**Kick-off: omnidirectional soccer robot**

Our research group needs its own players for robot soccer and for experiments in vision and team play. Each is a wheeled robot that drives in any direction without turning first, finds the ball with an all-round camera and kicks with compressed air. We build two a year.

**League limits**
- 500 x 500 mm in plan, 800 mm high.
- The ball is size 5 (220 mm, 0.45 kg). It may enter the outline by 73 mm at most.

**Targets**
- Mass up to 25 kg, so that two people can lift it.
- 24 V supply, with 210 W of rated drive power in total.
- 1.5 m/s in any direction on flat carpet, reached in about a second.
- An hour of play on one charge.
- The ball leaves at 3 m/s or more. One fill at 8 bar from the pit compressor gives at least eight full kicks.
- The camera sees the floor from 1 m out to the far goal, all round, with only thin supports in the way.
- A stop button on the robot halts it from full speed within 1 m, also if one contact fails.
- A wheel can be changed beside the pitch in ten minutes with hand tools.
- It takes knocks from other robots and hits from the ball.

**Given equipment**
- Laptop, 348 x 264 x 40 mm and 3.2 kg, with its own battery.
- FireWire camera, 62 mm square and 21 mm high, with M3 threads in its sides.

**Cost**
Parts and outside work should stay under 3,500 euros a robot, without laptop and camera. No tooling can be paid back at this number.

**Making**
We have a university workshop for machining, welding, printing and electronics. Local firms supply castings, mouldings, sheet work, extrusions, springs, gears, cut plastics and coatings.

**Design reasoning**

## What the brief asks of the drives

I size for 25 kg. Reaching 1.5 m/s in a second takes 25 x 1.5 = 38 N, and I allow 7 N for the carpet (3% of the weight), so 45 N in the worst direction.

The kick needs little energy: 0.45 kg at 3 m/s is 2 J. Foot speed is the harder part.

## Main choices

| Question | Chosen | Rejected | Why it loses |
|---|---|---|---|
| Wheels | three at 120° | four at 90° | Four need springing to stay on the carpet, and a fourth gearmotor costs money |
| Drive line | motor, gearhead and wheel in line | motor beside the wheel, with a belt | In line just fits: encoder 12 mm from the centre, shaft screw at 265 mm. A belt adds pulleys and a tensioner |
| Laptop | upright on its long edge | flat on the deck | Flat on the robot's centre, its rear corners stand about 45 mm outside the bumpers |
| Kick | cylinder and lever | rod pushes the ball | The rod averages about 1.5 m/s, half the target |
| Air store | two 1 l bottles | one | One gives about five full kicks |

The league's 800 mm of height makes the upright laptop possible, with the camera above it.

## A base that just fits 500 mm

Two 4 mm plates sit 40 mm apart, with the drives' blocks screwed between them as webs. The outline is a triangle, 164 mm from the centre to each side, with its corners cut off at 266 mm. Over the bumpers it is 491 mm wide.

An 80 mm wheel puts the axle 40 mm up, midway between the plates. Two 12 V, 9 Ah packs lie along the flanks, under a deck on 80 mm spacers. The camera's battery lies along the deck's left edge, 11 mm inside the bumper's face. Set askew, it would overhang the bumper by 16 mm and be hit first.

## Wheels that roll sideways

Each wheel has two rows of three barrel rollers, 60° apart. A 37 mm roller covers 55° of the rim. In the 5° gaps the wheel dips by only 0.04 mm. Both rows use the same spider, turned over.

Sideways travel is the weakest direction: without turning the robot, the three wheels give 1.5 times one wheel's rim force. So one wheel must give 45 / 1.5 = 30 N.

| In the load path | Value |
|---|---|
| Needed at the wheel | 30 N x 0.04 m = 1.2 N m, for a second |
| Motor, continuous | 81 mN m x 14 x 0.75 = 0.85 N m |
| Motor board's 6 A limit, gearhead | 2.25 N m |
| Jaw coupling | 5 N m |
| Grip needed | 30 N on 82 N of wheel load, a friction of 0.37 if the weight is evenly shared |

Three 70 W motors make the 210 W. The 14:1 gearhead turns 6,200 rpm into 443 rpm, or 1.85 m/s at the rim without load.

The 10 mm shaft runs in a bearing on each side of the wheel, 74 mm apart. With 82 N midway the moment is 1.5 N m. On the 80 mm³ left beside the keyway that is 19 MPa, or 57 MPa with a notch factor of 3, against about 160 MPa of fatigue strength for 7075-T6. The inner bearing is fixed and the shaft floats 0.5 mm either way in the outer one.

## Kicking with a lever

A 25 x 50 mm cylinder at 6 bar gives 295 N, or 265 N after seal friction: 13 J over the stroke. It pushes a lever 48 mm below its hinge, and the foot hangs at 92 mm, so the foot moves 1.9 times as fast, at about 2.9 m/s. The lever rests 18° back and the foot gains speed before it strikes 27 mm below the ball's middle.

The ball rests on two 28 mm acetal posts, 160 mm apart, and enters the outline by 29 mm.

A kick and its return use about 0.32 l of free air, 0.38 l with the tubes. Two litres falling from 8 to 6 bar give 4 l, so about ten kicks. The PET bottles are rated at 10 bar, weigh 45 g each and cost little. A 9 bar relief valve guards them. The turned acetal caps have no rating yet: their threads need a strength sum and a water-pressure test before use.

## Seeing over the laptop

The camera looks up at a 50 mm convex mirror. Three blades, 1.5 mm thick and set edge-on, carry it; posts would hide more. Dowels and a bored register centre the mirror.

The laptop shield's upper corners are the worst obstacle, 202 mm out and 420 mm high. From the mirror at 542 mm, the line over them meets the floor at 0.85 m.

## Materials and processes for two a year

Nothing needs a mould or die. Bent aluminium sheet is 5052-H32, because 6061-T6 may crack at a 2 mm inside radius.

| Pieces | Material | Process |
|---|---|---|
| Plates, deck, bumper rails | 6061-T6, 3 and 4 mm | laser-cut, countersunk or tapped; dowel holes reamed, their slots milled |
| Laptop frame and shield, struts, panel, stays, cheeks, tank bracket | 5052-H32, 2 mm; struts 3 mm | laser-cut, bent |
| Camera seat | S355 | laser-cut, reamed, bent |
| Blades | 7075-T6 | laser-cut, reamed, slots milled |
| Blocks, forks, spiders, lever, manifold, blade hubs | 6061-T6 | milled |
| Wheel shafts | 7075-T6 | turned, keyway milled |
| Foot, mirror, spacers, sleeves, shaft caps, cap rings | 6061-T6 | turned |
| Rollers; their bushes and the cap bushes | TPU; brass | turned |
| Kicker bushes; pins | phosphor bronze; stainless 303 | turned |
| Ball guides, coupling guards, tank caps | acetal | turned |
| Stop angles, battery lips | 6061-T6 angle | sawn, drilled |
| Panel face, discs; pads | ABS; EPDM, foam | cut from sheet |
| Boards | FR4 | etched, assembled |

Gearmotors, couplings, bearings, cylinder, valves, fittings, bottles and batteries are bought.

## Power, stop and hoses

The packs in series feed a 12.5 A fuse, the main switch and a controller board, which fuses each motor board. One stop contact cuts the supply of the valve and of a brake relay on each motor board; the other disables the gate drivers and opens the transistors of the same coils. So either one cuts the drives' power, brakes them and drops the valve. With the gate drivers alone, the unbraked robot might coast 4 m from 1.5 m/s (28 J / 7 N).

Motor leads rise through an 88 mm hole in the upper plate; the rear motor's go on through a lined slot in the deck. Each kind of board lead has its own plug. On the right the laptop's and the valve's leads keep 2 mm inside the bumper's face; bulging past it, they would be hit first. The left charging plug stands on edge on its bumper, because flat it would reach 4 mm past the face. So far only its leads hold it there, and a knock could tip it outward: before release, a hook-and-loop strap must hold it to the deck spacer beside it. The rear one hangs on its leads just above the rear wheel and must be strapped clear too. Hook and loop holds the service plug to the right frame side; on its lead alone it would swing about. Air runs in 8 mm tube from the tanks to manifold, regulator, valve and cylinder.

## Assembly and wheel changes

1. Build each drive on the bench, set it on the bottom plate by its dowels and screw it down.
2. Add the upper plate, cylinder, front boards and bumpers.
3. Build frame, air parts and panel on the deck, then screw it to its spacers.
4. Fit the lever, vision head, laptop and batteries.

The shaft's collar lies outside the wheel. Slacken one set screw through the bottom plate, take out the outer block's four screws and two pull dowels and draw it out with the shaft; the wheel drops through its slot.

## Check against the brief

| Target | Verdict |
|---|---|
| 500 x 500 x 800 mm | Met: 491 wide, about 470 long with the kicker out, 595 high |
| Ball enters 73 mm at most | Met: 29 mm |
| 25 kg | Met by estimate: 22.5 kg, to be weighed |
| 24 V, 210 W | Met by the motors' catalogue rating: 3 x 70 W |
| 1.5 m/s in about a second | To be tested: the motors' torque suffices for a start (1.2 of 2.25 N m), but heat allows that for half the time at most (0.85 N m continuous). 1.85 m/s is the unloaded speed, and one M3 set screw on a flat holds each coupling hub: its hold at 2.25 N m must be worked out before release |
| One hour | To be tested: 9 Ah / 7.5 A = 1.2 h at rated load, which leaves little for a tired pack (replace it below 7.5 Ah), and the laptop's own battery must last as long |
| Ball at 3 m/s | To be tested: the foot averages about 2.9 m/s, and the ball must leave slightly faster. It is struck 14 mm into the 50 mm stroke, and the foot's speed there is still to be calculated |
| Eight kicks | To be tested: about ten by calculation, but just under eight if the regulator needs 0.5 bar more than it gives; then larger bottles are needed |
| Floor from 1 m to the far goal | Near limit met: 0.85 m at the worst corner, with only the three 1.5 mm blades in the way. How sharply the far goal shows is to be tested |
| Stop within 1 m, also if one contact fails | To be tested: estimate 0.8 m on the relays' brakes, which either contact alone brings on |
| Wheel in ten minutes | To be tested |
| Knocks and ball hits | To be tested; rubber bumpers and the laptop shield serve this. The three corners and the front have no rubber, so a knock's load on the plates, blocks and shafts there needs a sum. On the flanks the bumpers' faces, 172 mm out, are hit first: the camera's battery ends at 161 mm, the leads at 170 mm and the left charging plug at 171 mm, where it still needs its strap |
| 3,500 euros | Not costed: parts and outside work must be priced before ordering; stock gearmotors, PET bottles, shared parts and no tooling serve it |

Weak spots I accept:
- A gearmotor comes out only with a base plate off.
- Floor contact jumps 34 mm along the axle between roller rows, which disturbs the heading slightly.
- The kicker has no position sensor. Its cushions and throttles must be set by hand.

design.py (build123d, millimetres) builds the pieces and their assembly, and ends with product, the parts list, where each made piece names the folder of its shop programs. Its other words: bodies: what moves as one, the first standing still; joins: how the copies of a body hold; joints: a tree, each at 0 in the pose drawn; stops: copies that meet at the end of a range; loops: pins that close a linkage; couples: gears, screws, belts and cables; rolls: how it runs on the floor; cables: drawn only; order: each copy with the way it comes from, and how far; show: about six seconds of the product at work; along: threaded on before the wire is fixed; bends: pressed aside as the other moves; yearly: how many are made in a year; spec: the ratings, loads, sizes and flows of such a product; drives: what moves each axis; tools: tool points with their payload; unit: two parts of one bought reducer or screw. Part 1 of 4:

FILE: design.py
"""A three-wheel omnidirectional soccer robot with an air kicker and an all-round camera."""

import math
from functools import cache

from build123d import *


# ---------------------------------------------------------------- sizes
# The kicker points to +y. The origin is on the floor under the camera.
SHEET, BEND_R = 2, 2
LEAD_IN = 0.4
PITCH = {3: 0.5, 4: 0.7, 5: 0.8, 6: 1.0}
CLEAR = {3: 3.4, 4: 4.5, 5: 5.5, 6: 6.6}
SLOT_RUN, MILLED_PLAY, CUT_PLAY = 0.8, 0.03, 0.2  # a slot for the second dowel of a pair: longer and wider than the pin
SINK = 2.24  # ISO 10642 head, in diameters
G18, G18_PITCH, G18_CORE, G18_LENGTH = 9.73, 0.907, 8.8, 6  # G1/8 air ports, ISO 228

# Base: two plates with the drives between them
FLOOR_GAP, PLATE, BLOCK_H = 16, 4, 40
Z_LOW = FLOOR_GAP + PLATE
Z_AXLE = Z_LOW + BLOCK_H / 2
Z_HIGH = Z_LOW + BLOCK_H
Z_TOP = Z_HIGH + PLATE
SIDE, NOSE, NOSE_R = 164, 266, 22
CORNERS = (0, 120, 240)  # rear, right, left
WINDOW_W, WINDOW_OUT, WINDOW_IN, WINDOW_R = 74, 247, 158, 8
WHEEL_SLOT_W, WHEEL_SLOT_IN = 81, 179  # a wheel drops out through it
RECESS_R, RECESS_Y, KICK_SLOT_W, KICK_SLOT_Y = 104, 238, 80, 84  # takes a size 5 ball
LEAD_HOLE = 88
CORNER_X, CORNER_IN, CORNER_OUT = 41, 182, 232
CORNER_SCREWS = [(48, -225), (48, -191)]
BLOCK_THREAD = 10
DOWEL_D, DOWEL_L, DOWEL_SEAT, DOWEL_DEPTH = 4, 12, 3.98, 9  # DIN 7979 pull dowel
BUMPER_L, BUMPER_H, BUMPER_RAIL, BUMPER_PAD = 386, 52, 3, 5
BUMPER_SCREWS, BUMPER_THREAD, BUMPER_KEY_HOLE = (130, 160), 7, 4
EYE, EYE_STUD = (74, -170), 13

# Wheel drive: radii from the centre of the robot
ENCODER_L, MOTOR_L, GEARHEAD_L = 18, 71, 36
MOTOR_D, GEARHEAD_D, GEARHEAD_PCD, OUTPUT_D, GEAR_RATIO = 36, 32, 26, 6, 14  # 32 mm planetary gearhead
R_BRACKET, BRACKET_T, BRACKET_W, BRACKET_SEAT, BRACKET_BORE, BRACKET_SCREW = 132, 10, 76, 5, 14, 30
GEARHEAD_SEAT = GEARHEAD_D + 0.1
R_GEARHEAD = R_BRACKET + BRACKET_SEAT - GEARHEAD_L
R_MOTOR = R_GEARHEAD - MOTOR_L
R_COUPLING, COUPLING_D, COUPLING_HUB, COUPLING_JAW = 142.5, 20, 8.5, 8
COUPLING_L = 2 * COUPLING_HUB + COUPLING_JAW
GUARD_D, GUARD_BORE, GUARD_SEAT, GUARD_KEY_HOLE = 28, 23, 2, 4.5
FLAT = 0.5
BEARING_D, BEARING_W, BEARING_RELIEF = 22, 6, 17  # ISO 15 bearing 6900
BEARING_SEAT = BEARING_D - 0.02  # N7
FLOAT, HUB_SPACER_D, HUB_SPACER_NOSE = 0.5, 16, 1  # the inner bearing is fixed, and the shaft slides either way in the outer one
R_INNER, INNER_T, INNER_W, INNER_SCREW = 168, 10, 114, 50
R_OUTER, OUTER_W, OUTER_SCREW, R_OUTER_SCREW, OUTER_HOLE = 246, 50, 12.5, 257, 11
OUTER_DOWEL, R_OUTER_DOWEL, INNER_DOWEL, BRACKET_DOWEL = 20, 253, 40, 21
R_WHEEL, WHEEL_D = 212, 80
SHAFT_D, COLLAR_D, SHAFT_THREAD = 10, 13, 12
R_SHAFT = R_COUPLING + COUPLING_HUB + COUPLING_JAW
R_GUARD = R_COUPLING - 0.2
R_INNER_BEARING = R_INNER + INNER_T - BEARING_W
R_CAP = R_OUTER + BEARING_W + FLOAT
SHAFT_L = R_CAP - R_SHAFT
KEY, KEY_L, KEY_SUNK, KEY_HUB = 3, 40, 1.8, 1.4  # DIN 6885 A 3 x 3
CAP_FLANGE, CAP_D, CAP_L = 2, 10, 9.5
SPIDER_D, SPIDER_H, SPIDER_WEB, SPIDER_HUB, SPIDER_R = 77, 24, 2, 11, 3.5
ROLLERS = (90, 210, 330)
ROLLER_AT, ROLLER_Z, ROLLER_L, ROLLER_BORE = 26, 17, 37, 8
BUSH_L, PIN_D, PIN_L, PIN_HOLE = 37.4, 4, 50, 3.98
EAR_IN, EAR_OUT, EAR_ROOT = 18.9, 24.5, 13.8
SLEEVE_L = R_WHEEL - SPIDER_H - R_INNER - INNER_T
COLLAR_L = R_OUTER - FLOAT - R_WHEEL - SPIDER_H
HUB_SPACER_L = R_INNER_BEARING - R_SHAFT - COUPLING_HUB

# Batteries along the two sides: 10 D cells each
PACK_L, PACK_W, PACK_H, PACK_AT = 168, 67, 65, 116.5
PACK_STRAP_W, WEBBING = 25, 1.5
PACK_PLUG, PACK_PLUG_L, PACK_PLUG_PITCH = (8, 113), 16, 7.2  # XT60
ANGLE, ANGLE_L, ANGLE_HOLE, ANGLE_SCREW, ANGLE_PLAY, PACK_ANGLE_X = 12, 24, 7.5, 7, 0.5, 45
LIP_H, LIP_L, LIP_SCREW, LIP_X = 8, 50, 18, 43

# Deck
SPACER_D, SPACER_L, SPACER_THREAD, DECK = 12, 80, 11, 3
Z_UNDER = Z_TOP + SPACER_L
Z_DECK = Z_UNDER + DECK
SPACERS = [(56, -213), (200, 44), (56, 113)]
DECK_REAR, DECK_WIDEST, DECK_FRONT = (65, -222), (211, 41), (158, 132)
DECK_WINDOW_W, DECK_WINDOW_L, DECK_WINDOW_Y = 88, 24, -167
LEAD_SLOT_W, LEAD_SLOT_L, LEAD_SLOT_R, LEAD_SLOT_Y = 18, 62, 6, -116
LEVER_SLOT_W, LEVER_SLOT_Y = 14, 96
TUBE_SLOT, TUBE_SLOT_W, TUBE_SLOT_L = (42, -68), 20, 36
STRAP_SLOT_L, STRAP_SLOT_W = 34, 5

# Kicker
PIVOT_Y, PIVOT_Z, PIVOT_D = 120, 171, 8
LEVER_T, LEVER_W, LEVER_PIN, LEVER_L, LEVER_REST = 10, 20, 48, 92, 18  # it rests drawn back, for a run-up to the ball
LEVER_THREAD, BUSH_WALL, PRESS = 12, 2, 0.05
FOOT_D, FOOT_W, FOOT_EDGE, FOOT_SLOT, FOOT_COUNTERBORE, FOOT_SINK = 36, 60, 2, 3, 10, 8
FOOT_SLOT_W = LEVER_T + 0.05
CYLINDER_XC, STROKE, EYE_W, ROD_D, CYLINDER_Z = 104, 50, 16, 10, 86  # ISO 6432 cylinder 25 x 50
CYLINDER_PORTS, CYLINDER_HEAD, EYE_BUSH = (23, 115), 30, 10
CLEVIS, CLEVIS_L, ROD_NUT_H = 20, 40, 5  # DIN 71752 G 10 x 20, locked by an ISO 4035 nut
ROD_NUT_AT = CYLINDER_XC + STROKE  # from the eye to the start of the rod's thread
CYLINDER_L = ROD_NUT_AT + ROD_NUT_H + CLEVIS_L
PIN_SPAN, SIDE_PLAY, PIN_PLAY, PIN_END = 48.4, 0.2, 0.07, 2.5
FORK_L, FORK_SCREW, FORK_THREAD, FORK_R = 24, (16, 7), 9, 5
HINGE_FORK_TOP, HINGE_FORK_SLOT = 22, 16.5
CYLINDER_FORK_TOP, CYLINDER_FORK_SLOT, CYLINDER_FORK_BACK = 9, 14, 4  # set back, so that the cylinder's shoulder swings free
HINGE_CLIP, CLEVIS_CLIP = (6, 12, 0.7), (8, 16, 1)  # DIN 6799: groove, outside, thickness
CLEVIS_HEAD = 14
BUFFER_BLOCK_W, BUFFER_BLOCK_T, BUFFER_BLOCK_SCREW = 32, 12, 10
BUFFER_D, BUFFER_L, BUFFER_STUD, BUFFER_Y, Z_BUFFER = 20, 15, 10, 61.5, 84  # the foot squeezes it by 3 before the piston is home
GUIDE, GUIDE_D, GUIDE_L, GUIDE_R, GUIDE_THREAD = (80, 150), 28, 76, 4, 18
SENSOR, SENSOR_SCREW = (70, 122), 6

# Laptop and its frame
LAPTOP_W, LAPTOP_H, LAPTOP_T, LAPTOP_Y = 348, 264, 40, 58
CARD_L, CARD_W, CARD_T, CARD_AT = 86, 54, 5, (-80, 10)  # PC Card type II
SEAT_PAD, SEAT_PAD_L, SEAT_PAD_X, LAPTOP_ANGLE_X, LAPTOP_ANGLE_Y = 5, 50, 60, 80, 83
Z_LAPTOP = Z_DECK + SEAT_PAD
BAR_Y, BAR_W, BAR_H, Z_BAR, BAR_NOTCH = 44, 358, 26, 412, 32
Z_BAR_SCREWS, BRACE_X, STRUT_SCREW_X, LEG_SCREW_X = 398, 53, 102, 165
LEG_IN, LEG_OUT, LEG_FLANGE, LEG_H = 151, 178, 16, 260
LEG_FOOT, FOOT_HOLES, FOOT_HOLE_Y = 24, (156.5, 166.5), 15
BRACE_W, Z_BRACE, BRACE_JOGGLE, JOGGLE_ANGLE = 20, 294, 105, 10
SHIELD_EDGE, SHIELD_EAR_W, SHIELD_EAR_H, SHIELD_FLANGE = LAPTOP_W / 2 - 1, 26, 4, 16
SHIELD_Y = LAPTOP_Y + LAPTOP_T + SHEET
BACK_PAD_W, BACK_PAD_L, BACK_PAD_X, BACK_PADS_Z = 20, 70, 163, (205, 345)
STRAP_W, STRAP_TOP_X, STRAP_BAR_X, STRAP_LOW_X = 30, 114, 124, 136
BUCKLE_W, BUCKLE_L, BUCKLE_T, Z_BUCKLE = 36, 66, 10, 352

# Switch panel and its struts
PANEL_Y, Z_PANEL, PANEL_SLOPE = -170, 150, 60
PANEL_W, PANEL_L, FACE_W, FACE = 176, 165, 174, 1.5
PANEL_FLANGE, PANEL_FLANGE_FROM, PANEL_FLANGE_TO, PANEL_SHELF = 21, 19, 160, 19
PANEL_SCREWS, PANEL_SCREW_DEPTH, CLINCH_HOLE = (42, 140), 13.5, 5.4
SWITCH_ROW, SWITCH_X, LAMP_ROW, LAMP_X = 126, 51, 73, 21
FACE_SCREW_X, FACE_SCREW_ROWS = 80, (10, 160)  # inside the panel's bends
PIN_HOLE_D, PIN_HOLE_ROW = 2, 90
STOP_D, SWITCH_D, LAMP_D, PANEL_PLAY = 22, 12, 6, 0.4  # IEC 60947-5-1 22 mm button
STRUT_T, STRUT_R, STRUT_W, STRUT_TAB = 3, 4, 22, 20
STRUT_FOOT, STRUT_FOOT_LEG, STRUT_FOOT_HOLE = (-165, -144), 14, (80, -154.5)
STAY_Y, STAY_W, STAY_X, STAY_END, STAY_SCREW, STAY_TAB = -75, 14, 65, 84, 77, 18
PANEL = Pos(0, PANEL_Y, Z_PANEL) * Rot(PANEL_SLOPE, 0, 0)
PANEL_BACK = FACE + SHEET
SHELF_BEND = (PANEL * Pos(0, PANEL_L, -PANEL_BACK - BEND_R)).position
Z_SHELF = SHELF_BEND.Z + BEND_R + SHEET

# Vision head
BLADES = (-90, 30, 150)
Z_BLADE, BLADE, BLADE_IN, BLADE_OUT, BLADE_POST, BLADE_ARM, BLADE_TIP, BLADE_R = 438, 1.5, 16, 97, 9, 12, 15, 12
HUB_ARM, HUB_R, HUB_FILLET, HUB_SCREW, HUB_SINK = 8, 34, 9, 25, (8, 4.5)
HUB_PIN_D, HUB_PIN_L, HUB_PIN_SEAT, HUB_PIN_PROUD, BLADE_PINS, SEAT_PIN = 2.5, 8, 2.48, 0.5, (19.5, 30.5), 14  # ISO 2338
REGISTER_D, REGISTER_DEPTH, SPIGOT_D, SPIGOT_L = 10, 2, 9.98, 1.5  # centres the mirror
Z_DISC, DISC_D, DISC, MARKER_D = 578, 204, 2, 146
MIRROR_H, MIRROR_POINT = 39, 10
MIRROR_D, MIRROR_STEM, MIRROR_NECK, MIRROR_RIM, MIRROR_CROWN, MIRROR_R, MIRROR_THREAD = 50, 14, 15, 3, 9.5, 48, 12
CAMERA, CAMERA_H, Z_CAMERA, CAMERA_SEAM, LENS_D = 62, 21, 461, 13, 14
CHEEK_FRONT, CHEEK_TAB, Z_CHEEK, Z_CHEEK_KNEE, CHEEK_SCREWS = 4, 16, 476, 434, (-23, -5)
Z_CAMERA_SCREWS, Z_SEAT_SCREWS, SEAT_FRONT, SEAT_DROP = 469, 441.5, 12, 16

# Air
TANK_D, TANK_L, TANK_X, TANK_Y, TANKS_Z = 80, 268, -125, -14, (190, 278)
WRAP, WRAP_FROM, WRAP_TO, WRAP_TURNS = 0.5, 90, 230, 15
NECK_D, NECK_CORE, NECK_PITCH, NECK_RING, NECK_RING_AT = 28, 25.4, 3.175, 33, 19  # PCO 1810 closure; the bottle is 27.4 over its rounded crests
NECK_THREAD, NECK_BEAD, NECK_WAIST = 10, (10.7, 14.1), 26
NECK_GROOVE, NECK_FLANKS, BEAD_ROOM = 1.1, 40, 4.2  # PCO 1810: the root width and angle of the cap's thread, and its counterbore over the bead
TANK_CAP_D, TANK_CAP_L, TANK_CAP_END, TANK_CAP_RELIEF, SEAL = 34, 23, 5.75, 5, 1.25
CAP_BUSH_D, CAP_BUSH_HOLE, CAP_BUSH_FLANGE_D, CAP_BUSH_FLANGE = 16, 16.2, 24.8, 2
CAP_BUSH_NOSE, CAP_BUSH_FLATS = 5, 14
CAP_BUSH_L = TANK_CAP_END + CAP_BUSH_FLANGE
RING_D, RING_L, RING_LIP, RING_LIP_BORE = 38, 17, 1, 28.5
CAP_X = TANK_X - SEAL - CAP_BUSH_L
TANK_BRACKET_X, TANK_BRACKET_W, TANK_BRACKET_H, TANK_BRACKET_FOOT = 32, 124, 172, 26
TIES, TIE_W, TIE_SLOT, TANK_BRACKET_SCREW = (-45, 45), 8, 25, (40, 17)
TANK_BRACKET_Y = TANK_Y + TANK_D / 2 + WRAP
MANIFOLD, MANIFOLD_L, MANIFOLD_W, MANIFOLD_H = (-54, -69), 28, 24, 80
MANIFOLD_BORE, MANIFOLD_DROP, MANIFOLD_LEVELS, MANIFOLD_SCREWS, PORT_THREAD = 6, 5, (18, 39, 63), [(-9, 7), (9, -7)], 7.5
VALVE, VALVE_W, VALVE_L, VALVE_H, VALVE_LUG, VALVE_SCREW = (108, -78), 18, 48, 32, 14, 9
VALVE_OUTLETS, VALVE_OUTLET_H = (-1, 17), 19
SILENCER_Y, SILENCER_H, THROTTLE_D, THROTTLE_L = 17, 9, 4, 8  # a throttle in each exhaust holds the rod to a speed that its cushions can stop
TUBE, ELBOW_H, ELBOW_L, STRAIGHT_L, TEE_AT, TEE_L = 8, 11, 16, 16, 12, 20
HOSE_D, HOSE_GUARD_L, HOSE_GUARD_WIRE, HOSE_GUARD_TURNS = 10, 70, 1.4, 20

# Boards
PCB, PCB_CORNER, PCB_HOLE, PCB_INSET, STANDOFF = 1.6, 2, 3.2, 4, 8
PCB_SIZE = (70, 60)
FRONT_PCB_AT, REAR_PCB_AT, MAIN_PCB_AT = (72, 54), (-47, -113), (47, -113)
# Each kind of lead has a plug of its own, which fits no socket of another kind.
PLUG_SIZES = {
    "Inlet plug": (10.2, 5.2, 20), "Power plug": (8, 8.5, 16), "Motor plug": (5.4, 9.6, 21), "Panel plug": (22.4, 5.8, 10), "Bus plug": (14.9, 5.8, 10),
    "Signal plug": (12.4, 5.8, 10), "Sensor plug": (9.9, 5.8, 10), "Valve plug": (7.4, 5.8, 10), "Programming plug": (7.9, 4.5, 8), "USB plug": (10, 5, 20),
}
MOTOR_SOCKETS = {"Power plug": [(-20, -23)], "Motor plug": [(-9.5, -22)], "Bus plug": [(4, -25)], "Signal plug": [(19.5, -25)]}
MAIN_SOCKETS = {
    "Inlet plug": [(20, 24)], "Power plug": [(-20, 24), (-8, 24), (4, 24)], "Bus plug": [(-25, 2), (-25, -6), (-25, -14)], "Panel plug": [(-13, -25)],
    "Sensor plug": [(6, -25)], "Valve plug": [(20, -25)], "Programming plug": [(28, -12)], "USB plug": [(28, -3)],
}
HEAVY_PINS = {"Inlet plug": (5, 1.8), "Power plug": (3.96, 1.7), "USB plug": (7.3, 2)}  # pitch and hole


# ---------------------------------------------------------------- helpers
def sin(angle):
    return math.sin(math.radians(angle))


def cos(angle):
    return math.cos(math.radians(angle))


def tan(angle):
    return math.tan(math.radians(angle))


UP, DOWN, RIGHT, LEFT, AHEAD, BACK = (0, 0, 1), (0, 0, -1), (1, 0, 0), (-1, 0, 0), (0, 1, 0), (0, -1, 0)
ON_BASE = (Align.CENTER, Align.CENTER, Align.MIN)
HANGING = (Align.CENTER, Align.CENTER, Align.MAX)


def on(point, way):
    """A place whose z axis points that way."""
    return Location(Plane(origin=point, z_dir=way))


def paired(*points):
    """Each point of the right half, and its image on the left."""
    return [(side * x, *rest) for x, *rest in points for side in (1, -1)]


def thrice(points):
    """Points of the rear corner, repeated at all three."""
    return [(x * cos(a) - y * sin(a), x * sin(a) + y * cos(a)) for a in CORNERS for x, y in points]


def placed(place, points):
    return [tuple((place * Pos(*p)).position)[:2] for p in points]


def turned(*profile):
    """A solid of revolution about z from (radius, z) corners."""
    return Solid.revolve(Face(Wire.make_polygon([(r, 0, z) for r, z in profile])), 360, Axis.Z)


def tube(outside, bore, length, edge=LEAD_IN):
    """A sleeve on z = 0 with a lead-in at each outer edge."""
    r = outside / 2
    return turned((bore / 2, 0), (r - edge, 0), (r, edge), (r, length - edge), (r - edge, length), (bore / 2, length))


def thread_hole(d, depth, core=None, beyond=3):
    """A blind tapped hole below z = 0, with its deeper core and the drill's point."""
    r = (core or d - PITCH[d]) / 2
    end = depth + beyond
    return turned((0, 0), (d / 2, 0), (d / 2, -depth), (r, -depth), (r, -end), (0, -end - r / tan(59)))


def dowel_hole():
    """A blind reamed hole below z = 0."""
    return thread_hole(DOWEL_SEAT, DOWEL_DEPTH, DOWEL_D - 0.3, 1.5)


def sunk_hole(d, depth):
    """A countersunk clearance hole below z = 0."""
    r, head = CLEAR[d] / 2, SINK * d / 2
    return turned((0, 0), (head, 0), (r, r - head), (r, -depth), (0, -depth))


def stepped_bore(*steps):
    """A bore below z = 0 from (diameter, depth) steps, with a lead-in at its mouth."""
    tops = [LEAD_IN] + [depth for _, depth in steps]
    walls = [p for (d, depth), top in zip(steps, tops) for p in ((d / 2, -top), (d / 2, -depth))]
    return turned((0, 0), (steps[0][0] / 2 + LEAD_IN, 0), *walls, (0, -tops[-1]))


def cut(tool, *places):
    with Locations(*places):
        add(tool, mode=Mode.SUBTRACT)


def holes(d, points):
    """Round holes in the open sketch."""
    with Locations(*points):
        Circle(d / 2, mode=Mode.SUBTRACT)


def dowel_holes(d, pairs, play):
    """In the open sketch: a reamed hole for the first dowel of each pair, and for the second a slot that points at it."""
    for first, second in pairs:
        holes(d, [first])
        with Locations(second):
            SlotOverall(d + SLOT_RUN, d + play, rotation=math.degrees(math.atan2(second[1] - first[1], second[0] - first[0])), mode=Mode.SUBTRACT)


def near(shapes, *points):
    """The vertex or edge nearest to each point."""
    return [shapes.sort_by_distance(p)[0] for p in points]


def flange(start, end, out, rise, leg, angle=90, sheet=SHEET, radius=BEND_R):
    """A bend and its flat leg on the sheet's edge from start to end, which lie on the inside of the bend."""
    plane = Plane(origin=start, x_dir=out, z_dir=Vector(out).cross(Vector(rise)))
    at = lambda r, a, run=0: (r * sin(a) + run * cos(a), radius - r * cos(a) + run * sin(a))
    inner, outer = radius, radius + sheet
    with BuildSketch(plane) as section:
        with BuildLine():
            ThreePointArc(at(inner, 0), at(inner, angle / 2), at(inner, angle))
            Polyline(at(inner, angle), at(inner, angle, leg), at(outer, angle, leg), at(outer, angle))
            ThreePointArc(at(outer, angle), at(outer, angle / 2), at(outer, 0))
            Line(at(outer, 0), at(inner, 0))
        make_face()
    return Solid.extrude(section.sketch.face(), Vector(end) - Vector(start))


def through(d, *places):
    """Holes through a bent sheet, square to it."""
    with Locations(*places):
        Cylinder(d / 2, 4 * SHEET, mode=Mode.SUBTRACT)


def hexagon(flats, height, z=0):
    with BuildSketch(Plane.XY.offset(z)) as outline:
        RegularPolygon(flats / 2, 6, major_radius=False)
    return Solid.extrude(outline.sketch.face(), (0, 0, height))


def rod(d, start, end):
    way = Vector(end) - Vector(start)
    return Solid.make_cylinder(d / 2, way.length, Plane(origin=start, z_dir=way))


def other_hand(part):
    with BuildPart() as image:
        add(part)
        mirror(about=Plane.YZ, mode=Mode.REPLACE)
    return image.part


BEND, STRUT_BEND = BEND_R + SHEET, STRUT_R + STRUT_T


# ---------------------------------------------------------------- places
def axle(corner, radius):
    """On a wheel's axis: z points outward, y up."""
    return Rot(0, 0, corner) * Pos(0, -radius, Z_AXLE) * Rot(90, 0, 0)


def flank(side, out, z, along=0):
    """Beside a bumper: x runs along it, -y points outward."""
    return Rot(0, 0, 60 * side) * Pos(side * along, -out, z)


SIDES = (1, -1)
PCB_HOLES = [(sx * (PCB_SIZE[0] / 2 - PCB_INSET), sy * (PCB_SIZE[1] / 2 - PCB_INSET)) for sx in (-1, 1) for sy in (-1, 1)]
MOTOR_PCBS = [Pos(*REAR_PCB_AT, Z_DECK + STANDOFF) * Rot(0, 0, 180), *[Pos(x, y, Z_TOP + STANDOFF) for x, y in paired(FRONT_PCB_AT)]]
MAIN_PCB_PLACE = Pos(*MAIN_PCB_AT, Z_DECK + STANDOFF)
PACKS = [flank(s, PACK_AT, Z_TOP) for s in SIDES]
PACK_ANGLES = [p * at for p in PACKS for s in SIDES for at in (Pos(s * PACK_ANGLE_X, PACK_W / 2), Rot(0, 0, 90 * s) * Pos(0, PACK_L / 2 + ANGLE_PLAY))]
PACK_LIPS = [p * Rot(0, 0, 180) * Pos(s * LIP_X, PACK_W / 2 + ANGLE_PLAY) for p in PACKS for s in SIDES]
LAPTOP_ANGLES = [
    *[Pos(s * (SHIELD_EDGE + BEND + ANGLE_PLAY + SHEET), LAPTOP_ANGLE_Y, Z_DECK) * Rot(0, 0, 90 * s) for s in SIDES],
    *[Pos(s * LAPTOP_ANGLE_X, SHIELD_Y + ANGLE_PLAY, Z_DECK) for s in SIDES],
]
CLEVIS_Y, CLEVIS_Z = PIVOT_Y - LEVER_PIN * sin(LEVER_REST), PIVOT_Z - LEVER_PIN * cos(LEVER_REST)
CYLINDER_TILT = math.degrees(math.asin((CLEVIS_Z - CYLINDER_Z) / CYLINDER_L))
CYLINDER_Y = CLEVIS_Y - CYLINDER_L * cos(CYLINDER_TILT)
BUFFER_BLOCK = Pos(0, BUFFER_Y - BUFFER_BLOCK_T / 2, Z_TOP)
SENSOR_PLACE = Pos(*SENSOR, Z_TOP) * Rot(0, 0, 30)

OUTER_HOLES = paired((OUTER_SCREW, -R_OUTER_SCREW))
BRACKET_HOLES = paired((BRACKET_SCREW, -R_BRACKET - BRACKET_T / 2))
INNER_PAIR = paired((INNER_SCREW, -R_INNER - INNER_T / 2))
INNER_HOLES = thrice(INNER_PAIR)
BLOCK_HOLES = thrice(OUTER_HOLES + BRACKET_HOLES + paired(*CORNER_SCREWS))
BOTTOM_HOLES = thrice(OUTER_HOLES + BRACKET_HOLES + INNER_PAIR + paired(*CORNER_SCREWS))
DOWEL_HOLES = thrice(paired((OUTER_DOWEL, -R_OUTER_DOWEL), (INNER_DOWEL, -R_INNER - INNER_T / 2), (BRACKET_DOWEL, -R_BRACKET - BRACKET_T / 2)))
DOWEL_PAIRS = list(zip(DOWEL_HOLES[::2], DOWEL_HOLES[1::2]))
SET_SCREWS = [(R_COUPLING + COUPLING_HUB / 2, OUTPUT_D), (R_SHAFT + COUPLING_HUB / 2, SHAFT_D)]  # radius, and the shaft that each bears on
BUFFER_HOLES = placed(BUFFER_BLOCK, paired((BUFFER_BLOCK_SCREW, 0)))
SPACER_HOLES = paired(*SPACERS)
FORK_HOLES = paired(*[(FORK_SCREW[0], s * FORK_SCREW[1]) for s in SIDES])
CYLINDER_BLOCK_HOLES = placed(Pos(0, CYLINDER_Y - CYLINDER_FORK_BACK), FORK_HOLES)
HINGE_BLOCK_HOLES = placed(Pos(0, PIVOT_Y), FORK_HOLES)
ANGLE_HOLES, LIP_HOLES = paired((ANGLE_SCREW, ANGLE_HOLE)), paired((LIP_SCREW, ANGLE_HOLE))
PACK_LIP_HOLES = [h for p in PACK_LIPS for h in placed(p, LIP_HOLES)]
PACK_ANGLE_HOLES, LAPTOP_ANGLE_HOLES = [[h for p in places for h in placed(p, ANGLE_HOLES)] for places in (PACK_ANGLES, LAPTOP_ANGLES)]
SENSOR_HOLES = placed(SENSOR_PLACE, [(0, SENSOR_SCREW), (0, -SENSOR_SCREW)])
LOW_STANDOFFS = [h for p in MOTOR_PCBS[1:] for h in placed(p, PCB_HOLES)]
HIGH_STANDOFFS = placed(MOTOR_PCBS[0], PCB_HOLES) + placed(MAIN_PCB_PLACE, PCB_HOLES)
VALVE_HOLES = [(VALVE[0] + VALVE_LUG, VALVE[1] + s * VALVE_SCREW) for s in SIDES]
MANIFOLD_HOLES = [(MANIFOLD[0] + x, MANIFOLD[1] + y) for x, y in MANIFOLD_SCREWS]
FOOT_BOLTS = [  # through the deck and a sheet foot of this thickness
    *paired(*[(x, BAR_Y + SHEET + FOOT_HOLE_Y, SHEET) for x in FOOT_HOLES], (*STRUT_FOOT_HOLE, STRUT_T)),
    *[(x, y, SHEET) for x, y in placed(Pos(TANK_BRACKET_X, TANK_BRACKET_Y), paired(TANK_BRACKET_SCREW))],
]


# ---------------------------------------------------------------- base
def base_outline():
    """The triangle with round corners, the ball recess and the slot for the kicker."""
    with BuildSketch() as outline:
        RegularPolygon(SIDE, 3, major_radius=False, rotation=-90)
        RegularPolygon(NOSE, 3, major_radius=False, rotation=90, mode=Mode.INTERSECT)
        fillet(outline.vertices(), NOSE_R)
        with Locations((0, RECESS_Y)):
            Circle(RECESS_R, mode=Mode.SUBTRACT)
            Rectangle(KICK_SLOT_W, 2 * (RECESS_Y - KICK_SLOT_Y), mode=Mode.SUBTRACT)
        fillet([v for v in outline.vertices() if v.Y > 0 and abs(v.X) < RECESS_R], 4)
    return outline.sketch


def wheel_windows(width, inner, radius):
    with Locations(*[Rot(0, 0, a) * Pos(0, -(WINDOW_OUT + inner) / 2) for a in CORNERS]):
        RectangleRounded(width, WINDOW_OUT - inner, radius, mode=Mode.SUBTRACT)


def make_bottom_plate():
    with BuildPart() as plate:
        with BuildSketch():
            add(base_outline())
            wheel_windows(WHEEL_SLOT_W, WHEEL_SLOT_IN, WINDOW_R)
            dowel_holes(DOWEL_D, DOWEL_PAIRS, MILLED_PLAY)
            holes(GUARD_KEY_HOLE, thrice([(0, -r) for r, _ in SET_SCREWS]))  # a key reaches the couplings
        extrude(amount=PLATE)
        cut(sunk_hole(4, PLATE), *[on((x, y, 0), DOWN) for x, y in BOTTOM_HOLES])
    return plate.part


def make_upper_plate():
    with BuildPart() as plate:
        with BuildSketch():
            add(base_outline())
            wheel_windows(WINDOW_W, WINDOW_IN, WINDOW_R / 2)
            holes(LEAD_HOLE, [(0, 0)])
            with Locations(*[flank(s, PACK_AT + e * (PACK_W + PLATE) / 2, 0) for s in SIDES for e in SIDES]):
                RectangleRounded(PACK_STRAP_W + 4, PLATE, 1.5, mode=Mode.SUBTRACT)
            holes(CLEAR[4], INNER_HOLES + CYLINDER_BLOCK_HOLES + BUFFER_HOLES)
            holes(CLEAR[6], paired(GUIDE))
            holes(CLEAR[5], paired(EYE))
            holes(CLEAR[3], SENSOR_HOLES)
            holes(3, PACK_ANGLE_HOLES + PACK_LIP_HOLES + LOW_STANDOFFS)  # tapped M3
        extrude(amount=PLATE)
        cut(sunk_hole(4, PLATE), *[(x, y, PLATE) for x, y in BLOCK_HOLES], *[on((x, y, 0), DOWN) for x, y in SPACER_HOLES])
    return plate.part


def plate_threads(x, z):
    """M4 threads in the two edges of a block that meet the plates."""
    cut(thread_hole(4, BLOCK_THREAD), *[on((sx * x, sy * BLOCK_H / 2, z), (0, sy, 0)) for sx in SIDES for sy in SIDES])


def plate_dowels(x, z):
    """Two dowels locate a block on the bottom plate."""
    cut(dowel_hole(), *[on((s * x, -BLOCK_H / 2, z), BACK) for s in SIDES])


def make_outer_block():
    thick = NOSE - R_OUTER
    with BuildPart() as block:
        Box(OUTER_W, BLOCK_H, thick, align=ON_BASE)
        cut(stepped_bore((BEARING_SEAT, BEARING_W), (BEARING_RELIEF, BEARING_W + CAP_FLANGE + 3 * FLOAT), (OUTER_HOLE, thick)), on((0, 0, 0), DOWN))
        plate_threads(OUTER_SCREW, R_OUTER_SCREW - R_OUTER)
        plate_dowels(OUTER_DOWEL, R_OUTER_DOWEL - R_OUTER)
    return block.part


def make_inner_block():
    with BuildPart() as block:
        Box(INNER_W, BLOCK_H, INNER_T, align=ON_BASE)
        cut(stepped_bore((BEARING_SEAT, BEARING_W), (BEARING_RELIEF, INNER_T)), (0, 0, INNER_T))
        cut(stepped_bore((GUARD_D, GUARD_SEAT)), on((0, 0, 0), DOWN))
        plate_threads(INNER_SCREW, INNER_T / 2)
        plate_dowels(INNER_DOWEL, INNER_T / 2)
    return block.part


GEARHEAD_HOLES = [(GEARHEAD_PCD / 2 * cos(a), GEARHEAD_PCD / 2 * sin(a)) for a in (45, 135, 225, 315)]


def make_motor_bracket():
    with BuildPart() as block:
        Box(BRACKET_W, BLOCK_H, BRACKET_T, align=ON_BASE)
        cut(stepped_bore((GEARHEAD_SEAT, BRACKET_SEAT), (BRACKET_BORE, BRACKET_T)), on((0, 0, 0), DOWN))
        cut(sunk_hole(3, BRACKET_T - BRACKET_SEAT), *[(x, y, BRACKET_T) for x, y in GEARHEAD_HOLES])
        plate_threads(BRACKET_SCREW, BRACKET_T / 2)
        plate_dowels(BRACKET_DOWEL, BRACKET_T / 2)
    return block.part


CORNER_BUMPER_HOLES = [Pos(-CORNER_X, CORNER_IN) * flank(1, SIDE, 0, -s) * Rot(90, 0, 0) for s in BUMPER_SCREWS]


def make_corner_block():
    """Spaces the plates beside a wheel and carries the bumper on its slanted face."""
    edge = lambda y: ((SIDE - y * sin(30)) / cos(30) - CORNER_X, CORNER_IN - y)
    shift = Pos(-CORNER_X, CORNER_IN)
    with BuildPart() as block:
        with BuildSketch() as plan:
            Polygon((0, 0), (0, CORNER_IN - CORNER_OUT), edge(CORNER_OUT), edge(CORNER_IN), align=None)
            fillet(plan.vertices(), 2)
        extrude(amount=BLOCK_H / 2, both=True)
        cut(thread_hole(4, BLOCK_THREAD), *[shift * on((x, y, s * BLOCK_H / 2), (0, 0, s)) for x, y in CORNER_SCREWS for s in SIDES])
        cut(thread_hole(3, BUMPER_THREAD), *CORNER_BUMPER_HOLES)
    return block.part


def make_buffer_block():
    height = Z_BUFFER - Z_TOP
    with BuildPart() as block:
        with BuildSketch(Plane.XZ) as face:
            Rectangle(BUFFER_BLOCK_W, height + BUFFER_D / 2 + 1, align=(Align.CENTER, Align.MIN))
            fillet(face.vertices().group_by(Axis.Y)[-1], FORK_R)
            holes(6, [(0, height)])  # tapped M6
        extrude(amount=BUFFER_BLOCK_T / 2, both=True)
        cut(thread_hole(4, BLOCK_THREAD), *[on((s * BUFFER_BLOCK_SCREW, 0, 0), DOWN) for s in SIDES])
    return block.part


BUMPER_HOLES = paired(*[(s, 0) for s in BUMPER_SCREWS])


def make_bumper_rail():
    with BuildPart() as rail:
        with BuildSketch():
            RectangleRounded(BUMPER_L, BUMPER_H, 3)
        extrude(amount=BUMPER_RAIL)
        cut(sunk_hole(3, BUMPER_RAIL), *[(x, y, BUMPER_RAIL) for x, y in BUMPER_HOLES])
    return rail.part


def pad(length, width, thick):
    with BuildPart() as sheet:
        with BuildSketch():
            RectangleRounded(length, width, 3)
        extrude(amount=thick)
    return sheet.part


def make_bumper_pad():
    with BuildPart() as rubber:
        add(pad(BUMPER_L, BUMPER_H, BUMPER_PAD))
        with Locations(*BUMPER_HOLES):
            Hole(BUMPER_KEY_HOLE / 2)  # lets a key reach the rail's screws
    return rubber.part


def make_deck_spacer():
    with BuildPart() as spacer:
        Cylinder(SPACER_D / 2, SPACER_L, align=ON_BASE)
        chamfer(spacer.edges().filter_by(GeomType.CIRCLE), LEAD_IN)
        cut(thread_hole(4, SPACER_THREAD), (0, 0, SPACER_L), on((0, 0, 0), DOWN))
    return spacer.part


def make_deck():
    with BuildPart() as deck:
        with BuildSketch() as plan:
            half = [DECK_REAR, DECK_WIDEST, DECK_FRONT]
            Polygon(*half, *[(-x, y) for x, y in reversed(half)], align=None)
            with Locations((0, DECK_FRONT[1])):
                Rectangle(LEVER_SLOT_W, 2 * (DECK_FRONT[1] - LEVER_SLOT_Y), mode=Mode.SUBTRACT)
            fillet(plan.vertices(), 2)
            with Locations((0, DECK_WINDOW_Y)):
                RectangleRounded(DECK_WINDOW_W, DECK_WINDOW_L, WINDOW_R, mode=Mode.SUBTRACT)
            with Locations((0, LEAD_SLOT_Y)):
                RectangleRounded(LEAD_SLOT_W, LEAD_SLOT_L, LEAD_SLOT_R, mode=Mode.SUBTRACT)
            with Locations(TUBE_SLOT):
                RectangleRounded(TUBE_SLOT_W, TUBE_SLOT_L, LEAD_SLOT_R, mode=Mode.SUBTRACT)
            with Locations(*paired((STRAP_TOP_X, BAR_Y - STRAP_SLOT_W / 2), (STRAP_TOP_X, SHIELD_Y + STRAP_SLOT_W / 2))):
                RectangleRounded(STRAP_SLOT_L, STRAP_SLOT_W, 1.5, mode=Mode.SUBTRACT)  # edges rounded by hand for the straps
            holes(CLEAR[4], SPACER_HOLES + HINGE_BLOCK_HOLES + MANIFOLD_HOLES + [(x, y) for x, y, _ in FOOT_BOLTS])
            holes(3, HIGH_STANDOFFS + VALVE_HOLES + LAPTOP_ANGLE_HOLES)  # tapped M3
        extrude(amount=DECK)
    return deck.part


def grommet(width, length):
    lip, wall = 3, 1
    with BuildPart() as strip:
        for grown, low, high, mode in ((lip, -wall, DECK + wall, Mode.ADD), (lip, 0, DECK, Mode.SUBTRACT), (0, 0, DECK, Mode.ADD), (-wall, -wall, DECK + wall, Mode.SUBTRACT)):
            with BuildSketch(Plane.XY.offset(low)):
                RectangleRounded(width + 2 * grown, length + 2 * grown, LEAD_SLOT_R + grown)
            extrude(amount=high - low, mode=mode)
    return strip.part


def make_grommet():  # lines the deck's cable slot
    return grommet(LEAD_SLOT_W, LEAD_SLOT_L)


def make_tube_grommet():
    return grommet(TUBE_SLOT_W, TUBE_SLOT_L)


def sawn_angle(length, height, screws):
    with BuildPart() as angle:
        with BuildSketch(Plane.YZ):
            Polygon((0, 0), (ANGLE, 0), (ANGLE, SHEET), (SHEET, SHEET), (SHEET, height), (0, height), align=None)
        extrude(amount=length / 2, both=True)
        with Locations(*screws):
            Hole(CLEAR[3] / 2)
    return angle.part


def make_stop_angle():  # keeps a battery or the laptop from sliding
    return sawn_angle(ANGLE_L, ANGLE, ANGLE_HOLES)


def make_battery_lip():  # takes a battery's push when the bumper is hit
    return sawn_angle(LIP_L, LIP_H, LIP_HOLES)


def make_battery():
    with BuildPart() as pack:
        with BuildSketch():
            RectangleRounded(PACK_L, PACK_W, 16)
        extrude(amount=PACK_H)
        fillet(pack.edges().filter_by(Plane.XY), 2)
    return pack.part


def make_battery_strap():  # once it is open, the battery is lifted onto its lips and slides out on them, clear of the bumper
    with BuildPart() as strap:
        with BuildSketch(Plane.YZ):
            with Locations((0, (PACK_H - PLATE) / 2)):
                RectangleRounded(PACK_W + 2 * WEBBING, PACK_H + PLATE + 2 * WEBBING, WEBBING)
                Rectangle(PACK_W, PACK_H + PLATE, mode=Mode.SUBTRACT)
        extrude(amount=PACK_STRAP_W / 2, both=True)
    return strap.part


def make_eye_bolt():
    with BuildPart() as bolt:
        Cylinder(2.5, EYE_STUD, align=HANGING)
        Cone(6, 4, 4, align=ON_BASE)
        with Locations((0, 0, 11.5)):
            Torus(7.5, 2, rotation=(90, 0, 0))
    return bolt.part


# ---------------------------------------------------------------- wheel drive
def make_encoder():
    with BuildPart() as case:
        with BuildSketch():
            Circle(15)
            RectangleRounded(30, 26, 2, align=(Align.CENTER, Align.MIN))
        extrude(amount=ENCODER_L)
        with Locations((0, 0, 3)):
            Cylinder(12.5, ENCODER_L, align=ON_BASE, mode=Mode.SUBTRACT)
    return case.part


def make_motor():  # can, end shields and the core magnet
    r = MOTOR_D / 2
    with BuildPart() as motor:
        add(turned((2.03, 0), (r - 1, 0), (r, 1), (r, MOTOR_L - 1), (r - 1, MOTOR_L), (2.03, MOTOR_L), (2.03, 14), (11.5, 14), (11.5, 62), (15, 62), (15, 6), (2.03, 6)))
        add(rod(7, (0, r - 1, 5), (0, r + 3, 5)))
    return motor.part


def make_motor_rotor():  # shaft, winding cup, code wheel and sun pinion
    with BuildPart() as rotor:
        add(turned((0, -13), (2, -13), (2, -9), (11, -9), (11, -8), (2, -8), (2, 6.2), (5, 6.2), (5, 10), (14.5, 10), (14.5, 60), (12, 60), (12, 13), (2, 13),
                   (2, MOTOR_L + 2), (4, MOTOR_L + 2), (4, MOTOR_L + 12), (0, MOTOR_L + 12)))
    return rotor.part


def make_gearhead():
    r = GEARHEAD_D / 2
    with BuildPart() as case:
        add(turned((12.5, 0), (r, 0), (r, GEARHEAD_L - 0.5), (r - 0.5, GEARHEAD_L), (6.5, GEARHEAD_L), (6.5, GEARHEAD_L + 3), (3.02, GEARHEAD_L + 3), (3.02, 24), (12.5, 24)))
        with Locations(*[(x, y, GEARHEAD_L) for x, y in GEARHEAD_HOLES]):
            Hole(1.5, 6)
    return case.part


OUTPUT_END = R_COUPLING + COUPLING_HUB - R_GEARHEAD


def make_gearhead_output():  # planet carrier and shaft
    with BuildPart() as shaft:
        add(turned((0, 13), (4.5, 13), (4.5, 3), (12, 3), (12, 23.9), (3, 23.9), (3, OUTPUT_END - 0.3), (2.7, OUTPUT_END), (0, OUTPUT_END)))
        with Locations((0, OUTPUT_D - FLAT, OUTPUT_END)):
            Box(OUTPUT_D, OUTPUT_D, COUPLING_HUB + 1, align=HANGING, mode=Mode.SUBTRACT)
    return shaft.part


def jaws(first, count, height, z=0):
    """Sectors of 45 degrees between the coupling's bore and its rim."""
    with BuildPart() as ring:
        with BuildSketch(Plane.XZ) as section:
            with Locations((6, z)):
                Rectangle(COUPLING_D / 2 - 6, height, align=(Align.MIN, Align.MIN))
        for k in range(count):
            revolve(section.sketch.rotate(Axis.Z, first + k * 360 / count), Axis.Z, 45)
    return ring.part


def coupling_hub(bore, first_jaw):
    with BuildPart() as hub:
        Cylinder(COUPLING_D / 2, COUPLING_HUB, align=ON_BASE)
        Hole(bore / 2)
        add(jaws(first_jaw, 2, COUPLING_JAW - 0.5, COUPLING_HUB))
        add(rod(3, (0, 0, COUPLING_HUB / 2), (0, COUPLING_D, COUPLING_HUB / 2)), mode=Mode.SUBTRACT)
    return hub.part


def make_motor_hub():
    return coupling_hub(OUTPUT_D, -22.5)


def make_shaft_hub():
    return coupling_hub(SHAFT_D, 67.5)


def make_coupling_insert():
    with BuildPart() as insert:
        Cylinder(6, COUPLING_JAW, align=ON_BASE)
        add(jaws(22.5, 4, COUPLING_JAW))
        Hole(3.5)
    return insert.part


def make_coupling_guard():  # with a key hole under each set screw
    with BuildPart() as guard:
        add(tube(GUARD_D + 0.1, GUARD_BORE, R_INNER + GUARD_SEAT - R_GUARD))
        add([rod(GUARD_KEY_HOLE, (0, 0, r - R_GUARD), (0, -GUARD_D, r - R_GUARD)) for r, _ in SET_SCREWS], mode=Mode.SUBTRACT)
    return guard.part


COLLAR_AT = R_OUTER - FLOAT - R_SHAFT
KEY_AT = R_WHEEL - R_SHAFT


def make_wheel_shaft():  # its collar lies outside the wheel, so that it draws out with the outer block
    r, c = SHAFT_D / 2, COLLAR_D / 2
    with BuildPart() as shaft:
        add(turned((0, 0), (r - LEAD_IN, 0), (r, LEAD_IN), (r, COLLAR_AT - COLLAR_L), (c, COLLAR_AT - COLLAR_L), (c, COLLAR_AT), (r, COLLAR_AT),
                   (r, SHAFT_L - LEAD_IN), (r - LEAD_IN, SHAFT_L), (0, SHAFT_L)))
        cut(thread_hole(5, SHAFT_THREAD), (0, 0, SHAFT_L))
        with BuildSketch(Plane.YZ.offset(r - KEY_SUNK)):
            with Locations((0, KEY_AT)):
                SlotOverall(KEY_L, KEY, rotation=90)
        extrude(amount=KEY, mode=Mode.SUBTRACT)
        with Locations((0, FLAT - SHAFT_D, 0)):
            Box(SHAFT_D, SHAFT_D, COUPLING_HUB, align=ON_BASE, mode=Mode.SUBTRACT)
    return shaft.part


def make_wheel_key():
    with BuildPart() as key:
        with BuildSketch(Plane.YZ):
            SlotOverall(KEY_L, KEY, rotation=90)
        extrude(amount=KEY)
    return key.part


def make_wheel_sleeve():
    with BuildPart() as sleeve:
        add(tube(COLLAR_D, SHAFT_D + 0.1, SLEEVE_L, 0.3))
    return sleeve.part


def make_hub_spacer():
    """Between the coupling and the fixed bearing. The block's bore centres it while the shaft is out."""
    with BuildPart() as spacer:
        Cylinder(HUB_SPACER_D / 2, HUB_SPACER_L - HUB_SPACER_NOSE, align=ON_BASE)
        Cylinder(COLLAR_D / 2, HUB_SPACER_L, align=ON_BASE)
        Hole((SHAFT_D + 0.1) / 2)
    return spacer.part


def make_shaft_cap():
    r = CAP_D / 2
    with BuildPart() as cap:
        add(turned((0, 0), (COLLAR_D / 2, 0), (COLLAR_D / 2, CAP_FLANGE), (r, CAP_FLANGE), (r, CAP_L - 0.3), (r - 0.3, CAP_L), (0, CAP_L)))
        Hole(CLEAR[5] / 2)
    return cap.part


def spider_arms():
    """The hub with three forked arms, whose ears carry the roller pins."""
    far = SPIDER_D
    with BuildSketch() as bay:
        with BuildLine():
            ThreePointArc((-EAR_IN, EAR_ROOT), (0, SPIDER_HUB), (EAR_IN, EAR_ROOT))
            Polyline((EAR_IN, EAR_ROOT), (EAR_IN, far), (-EAR_IN, far), (-EAR_IN, EAR_ROOT))
        make_face()
        fillet(bay.vertices().group_by(Axis.Y)[0], SPIDER_R)
    with BuildSketch() as fork:
        root = -EAR_OUT / cos(30)
        Polygon((0, root), (-far * sin(60), root - far * cos(60)), (far * sin(60), root - far * cos(60)), align=None)
        fillet(fork.vertices().sort_by(Axis.Y)[-1], SPIDER_R)
    with BuildSketch() as arms:
        Circle(SPIDER_D / 2)
        with PolarLocations(0, len(ROLLERS)):
            add([bay.sketch, fork.sketch], mode=Mode.SUBTRACT)
    return arms.sketch


ROLLER_PLACES = [Rot(0, 0, a) * Pos(ROLLER_AT, 0, ROLLER_Z) * Rot(90, 0, 0) for a in ROLLERS]


def make_wheel_spider():
    with BuildPart() as spider:
        Cylinder(SPIDER_D / 2, SPIDER_WEB, align=ON_BASE)
        extrude(spider_arms(), SPIDER_H, dir=UP)
        cut(stepped_bore((SHAFT_D, SPIDER_H)), (0, 0, SPIDER_H))
        Box(SHAFT_D / 2 + KEY_HUB, KEY, SPIDER_H, align=(Align.MIN, Align.CENTER, Align.MIN), mode=Mode.SUBTRACT)
        with Locations(*ROLLER_PLACES):
            Cylinder(PIN_HOLE / 2, PIN_L, mode=Mode.SUBTRACT)
    return spider.part


ROLLER_END = math.sqrt((WHEEL_D / 2) ** 2 - (ROLLER_L / 2) ** 2) - ROLLER_AT


def make_roller():
    """A barrel whose outline is an arc of the wheel's rim."""
    h = ROLLER_L / 2
    with BuildPart() as roller:
        with BuildSketch(Plane.XZ):
            with BuildLine():
                ThreePointArc((ROLLER_END, -h), (WHEEL_D / 2 - ROLLER_AT, 0), (ROLLER_END, h))
                Polyline((ROLLER_END, h), (ROLLER_BORE / 2, h), (ROLLER_BORE / 2, -h), (ROLLER_END, -h))
            make_face()
        revolve(axis=Axis.Z)
    return roller.part


def make_roller_bush():
    with BuildPart() as bush:
        add(tube(ROLLER_BORE + 0.2, PIN_D + 0.05, BUSH_L))
    return bush.part


# ---------------------------------------------------------------- kicker
LEVER_END = LEVER_L - FOOT_D / 2 + FOOT_SLOT


def make_kicker_lever():
    """Flat in x and y about its pivot; it hangs along -y."""
    with BuildPart() as lever:
        with BuildSketch():
            Circle(LEVER_W / 2)
            Rectangle(LEVER_W, LEVER_END, align=(Align.CENTER, Align.MAX))
        extrude(amount=LEVER_T / 2, both=True)
        cut(stepped_bore((PIVOT_D + 2 * BUSH_WALL, LEVER_T)), (0, 0, LEVER_T / 2))
        cut(stepped_bore((ROD_D + 2 * BUSH_WALL, LEVER_T)), (0, -LEVER_PIN, LEVER_T / 2))
        cut(thread_hole(5, LEVER_THREAD), on((0, -LEVER_END, 0), BACK))
    return lever.part

def make_kicker_foot():
    """A round bar that meets the ball just under the middle, light enough for the cylinder's cushions to stop it. The lever's end sits in its slot."""
    r = FOOT_D / 2
    with BuildPart() as foot:
        Cylinder(r, FOOT_W)
        chamfer(foot.edges().filter_by(GeomType.CIRCLE), FOOT_EDGE)
        with Locations((0, r - FOOT_SLOT, 0)):
            Box(FOOT_D, FOOT_D, FOOT_SLOT_W, align=(Align.CENTER, Align.MIN, Align.CENTER), mode=Mode.SUBTRACT)
        with Locations(on((0, -r, 0), BACK)):
            CounterBoreHole(CLEAR[5] / 2, FOOT_COUNTERBORE / 2, FOOT_SINK)
    return foot.part


def lever_bush(bore):
    with BuildPart() as bush:
        add(tube(bore + 2 * BUSH_WALL + PRESS, bore, LEVER_T))
    return bush.part


def make_pivot_bush():
    return lever_bush(PIVOT_D)


def make_clevis_bush():
    return lever_bush(ROD_D)


def pin_fork(held, foot, top, slot, back=0):
    """One block whose two ears are reamed in line for a pin along x. foot, top and the slot's two ends are heights from the pin."""
    gap = held + 2 * SIDE_PLAY
    with BuildPart() as block:
        with BuildSketch(Plane.XZ.offset(back)) as face:
            with Locations((0, (foot + top) / 2)):
                Rectangle(PIN_SPAN, top - foot)
            fillet(face.vertices().group_by(Axis.Y)[-1], FORK_R)
            with Locations((0, sum(slot) / 2)):
                RectangleRounded(gap, slot[1] - slot[0], FORK_R, mode=Mode.SUBTRACT)
            mouth = foot if slot[0] < foot else top
            chamfer(near(face.vertices(), *paired((gap / 2, mouth))), 1)
        extrude(amount=FORK_L / 2, both=True)
        cut(stepped_bore((PIVOT_D, PIN_SPAN)), on((PIN_SPAN / 2, 0, 0), RIGHT))
        cut(thread_hole(4, FORK_THREAD), *[on((x, y - back, foot), DOWN) for x, y in FORK_HOLES])
    return block.part


def make_hinge_block():
    foot = Z_DECK - PIVOT_Z
    return pin_fork(LEVER_T, foot, HINGE_FORK_TOP, (foot - FORK_L, HINGE_FORK_SLOT))


def make_cylinder_block():
    return pin_fork(EYE_W, Z_TOP - CYLINDER_Z, CYLINDER_FORK_TOP, (-CYLINDER_FORK_SLOT, CYLINDER_FORK_TOP + FORK_L), CYLINDER_FORK_BACK)


def clip_end(d, at, clip):
    """A pin's profile from its clip groove, which begins at z = at, to its end."""
    r, groove, end = (d - PIN_PLAY) / 2, at + clip[2] + 0.05, at + clip[2] + PIN_END
    return [(r, at), (clip[0] / 2, at), (clip[0] / 2, groove), (r, groove), (r, end - LEAD_IN), (r - LEAD_IN, end), (0, end)]


CLIP_AT, CLEVIS_CLIP_AT, CLEVIS_HEAD_L = PIN_SPAN / 2 + 0.1, CLEVIS + 0.2, 3


def make_hinge_pin():
    half = clip_end(PIVOT_D, CLIP_AT, HINGE_CLIP)
    with BuildPart() as pin:
        add(turned(*[(r, -z) for r, z in reversed(half)], *half))
    return pin.part


def make_clevis_pin():
    with BuildPart() as pin:
        add(turned((0, -CLEVIS_HEAD_L), (CLEVIS_HEAD / 2, -CLEVIS_HEAD_L), (CLEVIS_HEAD / 2, 0), ((ROD_D - PIN_PLAY) / 2, 0), *clip_end(ROD_D, CLEVIS_CLIP_AT, CLEVIS_CLIP)))
    return pin.part


def make_cylinder():
    """Along z from its rear eye, with the ports on -y."""
    r = CYLINDER_HEAD / 2
    with BuildPart() as barrel:
        add(turned((0, -10), (9, -10), (11, -8), (11, 12), (r, 12), (r, 34), (13.5, 34), (13.5, 104), (r, 104), (r, 126), (11, 126), (11, 146),
                   (ROD_D / 2 + 0.04, 146), (ROD_D / 2 + 0.04, 104), (12.5, 104), (12.5, 34), (0, 34)))
        with Locations(*paired((EYE_W, 0, 0))):
            Box(EYE_W, CYLINDER_HEAD, 24, mode=Mode.SUBTRACT)
        Cylinder(EYE_BUSH / 2, EYE_W, rotation=(0, 90, 0), mode=Mode.SUBTRACT)
        for z in CYLINDER_PORTS:
            add(rod(15, (0, 4 - r, z), (0, -r, z)))
            add([rod(G18, (0, G18_LENGTH + 1 - r, z), (0, -r, z)), rod(3, (0, -8.5, z), (0, -8.5, 70))], mode=Mode.SUBTRACT)
    return barrel.part


def make_eye_bush():
    with BuildPart() as bush:
        add(tube(EYE_BUSH, PIVOT_D, EYE_W, 0.3))
    return bush.part


def make_piston_rod():
    with BuildPart() as piston:
        add(turned((0, 34), (12.46, 34), (12.46, 104 - STROKE), (ROD_D / 2, 104 - STROKE), (ROD_D / 2, ROD_NUT_AT + 21), (4, ROD_NUT_AT + 22), (0, ROD_NUT_AT + 22)))
    return piston.part


def make_clevis():
    """About its pin, which lies along x; the rod comes from -z."""
    with BuildPart() as fork:
        with BuildSketch(Plane.YZ) as side:
            with Locations((0, -7)):
                Rectangle(CLEVIS, 38)
            chamfer(side.vertices().group_by(Axis.Y)[-1], 5)
        extrude(amount=CLEVIS / 2, both=True)
        add(rod(18, (0, 0, -CLEVIS_L), (0, 0, -CLEVIS)))
        Box(LEVER_T + 2 * SIDE_PLAY, CLEVIS, 2 * CLEVIS, mode=Mode.SUBTRACT)
        Cylinder(ROD_D / 2, CLEVIS_L, align=HANGING, mode=Mode.SUBTRACT)
        Cylinder(ROD_D / 2, CLEVIS, rotation=(0, 90, 0), mode=Mode.SUBTRACT)
    return fork.part


def make_buffer():
    with BuildPart() as buffer:
        Cylinder(BUFFER_D / 2, BUFFER_L, align=ON_BASE)
        fillet(buffer.edges().sort_by(Axis.Z)[-1], 2)
        Cylinder(3, BUFFER_STUD, align=HANGING)
    return buffer.part


def make_ball_guide():
    with BuildPart() as guide:
        Cylinder(GUIDE_D / 2, GUIDE_L, align=ON_BASE)
        fillet(guide.edges().sort_by(Axis.Z)[-1], GUIDE_R)
        cut(thread_hole(6, GUIDE_THREAD), on((0, 0, 0), DOWN))
    return guide.part


def make_ball_sensor():
    with BuildPart() as sensor:
        Box(11, 20, 31, align=ON_BASE)
        add([rod(7, (0, 10, z), (0, 10.6, z)) for z in (15, 24)])
        with Locations(*[on((0, s * SENSOR_SCREW, 0), DOWN) for s in SIDES]):
            Hole(1.5, 6)
    return sensor.part


# ---------------------------------------------------------------- laptop frame
def make_right_frame_side():
    """A leg: its face is y = 0, and its flange and foot turn to +y."""
    edge = LEG_OUT - BEND
    with BuildPart() as leg:
        with BuildSketch(Plane.XZ):
            Polygon((LEG_IN, BEND), (edge - SHEET, BEND), (edge - SHEET, 2 * BEND), (edge, 2 * BEND), (edge, LEG_H), (LEG_IN, LEG_H), align=None)
            holes(CLEAR[4], [(LEG_SCREW_X, z - Z_DECK) for z in (Z_BRACE, Z_BAR_SCREWS)])
        extrude(amount=SHEET, dir=AHEAD)
        add(flange((edge, SHEET, 2 * BEND), (edge, SHEET, LEG_H), RIGHT, AHEAD, LEG_FLANGE - BEND))
        add(flange((LEG_IN, SHEET, BEND), (edge - SHEET, SHEET, BEND), DOWN, AHEAD, LEG_FOOT - BEND))
        through(CLEAR[4], *[(x, FOOT_HOLE_Y, 0) for x in FOOT_HOLES])
    return leg.part


def make_left_frame_side():
    return other_hand(make_right_frame_side())


BRACE_RUN = Vector(LEG_SCREW_X - BRACE_X, 0, Z_BRACE - Z_BAR_SCREWS)


def make_brace():
    """From its hole behind the top bar, along x, to its hole on the leg's face; a joggle lifts it by one thickness."""
    start, end, shift = -BRACE_W / 2, BRACE_RUN.length + BRACE_W / 2, SHEET * tan(JOGGLE_ANGLE / 2)
    under = [(BRACE_JOGGLE, 0), (BRACE_JOGGLE + SHEET / tan(JOGGLE_ANGLE), SHEET)]
    over = [(x - shift, z + SHEET) for x, z in under]
    with BuildPart() as brace:
        with BuildSketch(Plane.XZ) as section:
            Polygon((start, 0), *under, (end, SHEET), (end, 2 * SHEET), *reversed(over), (start, SHEET), align=None)
            fillet(near(section.vertices(), over[0], under[1]), BEND_R)
            fillet(near(section.vertices(), under[0], over[1]), BEND)
        extrude(amount=BRACE_W / 2, both=True)
        fillet([e for e in brace.edges().filter_by(Axis.Z) if not 0 < e.center().X < BRACE_RUN.length], BRACE_W / 2 - 1)
        through(CLEAR[4], (0, 0, 0), (BRACE_RUN.length, 0, SHEET))
    return brace.part
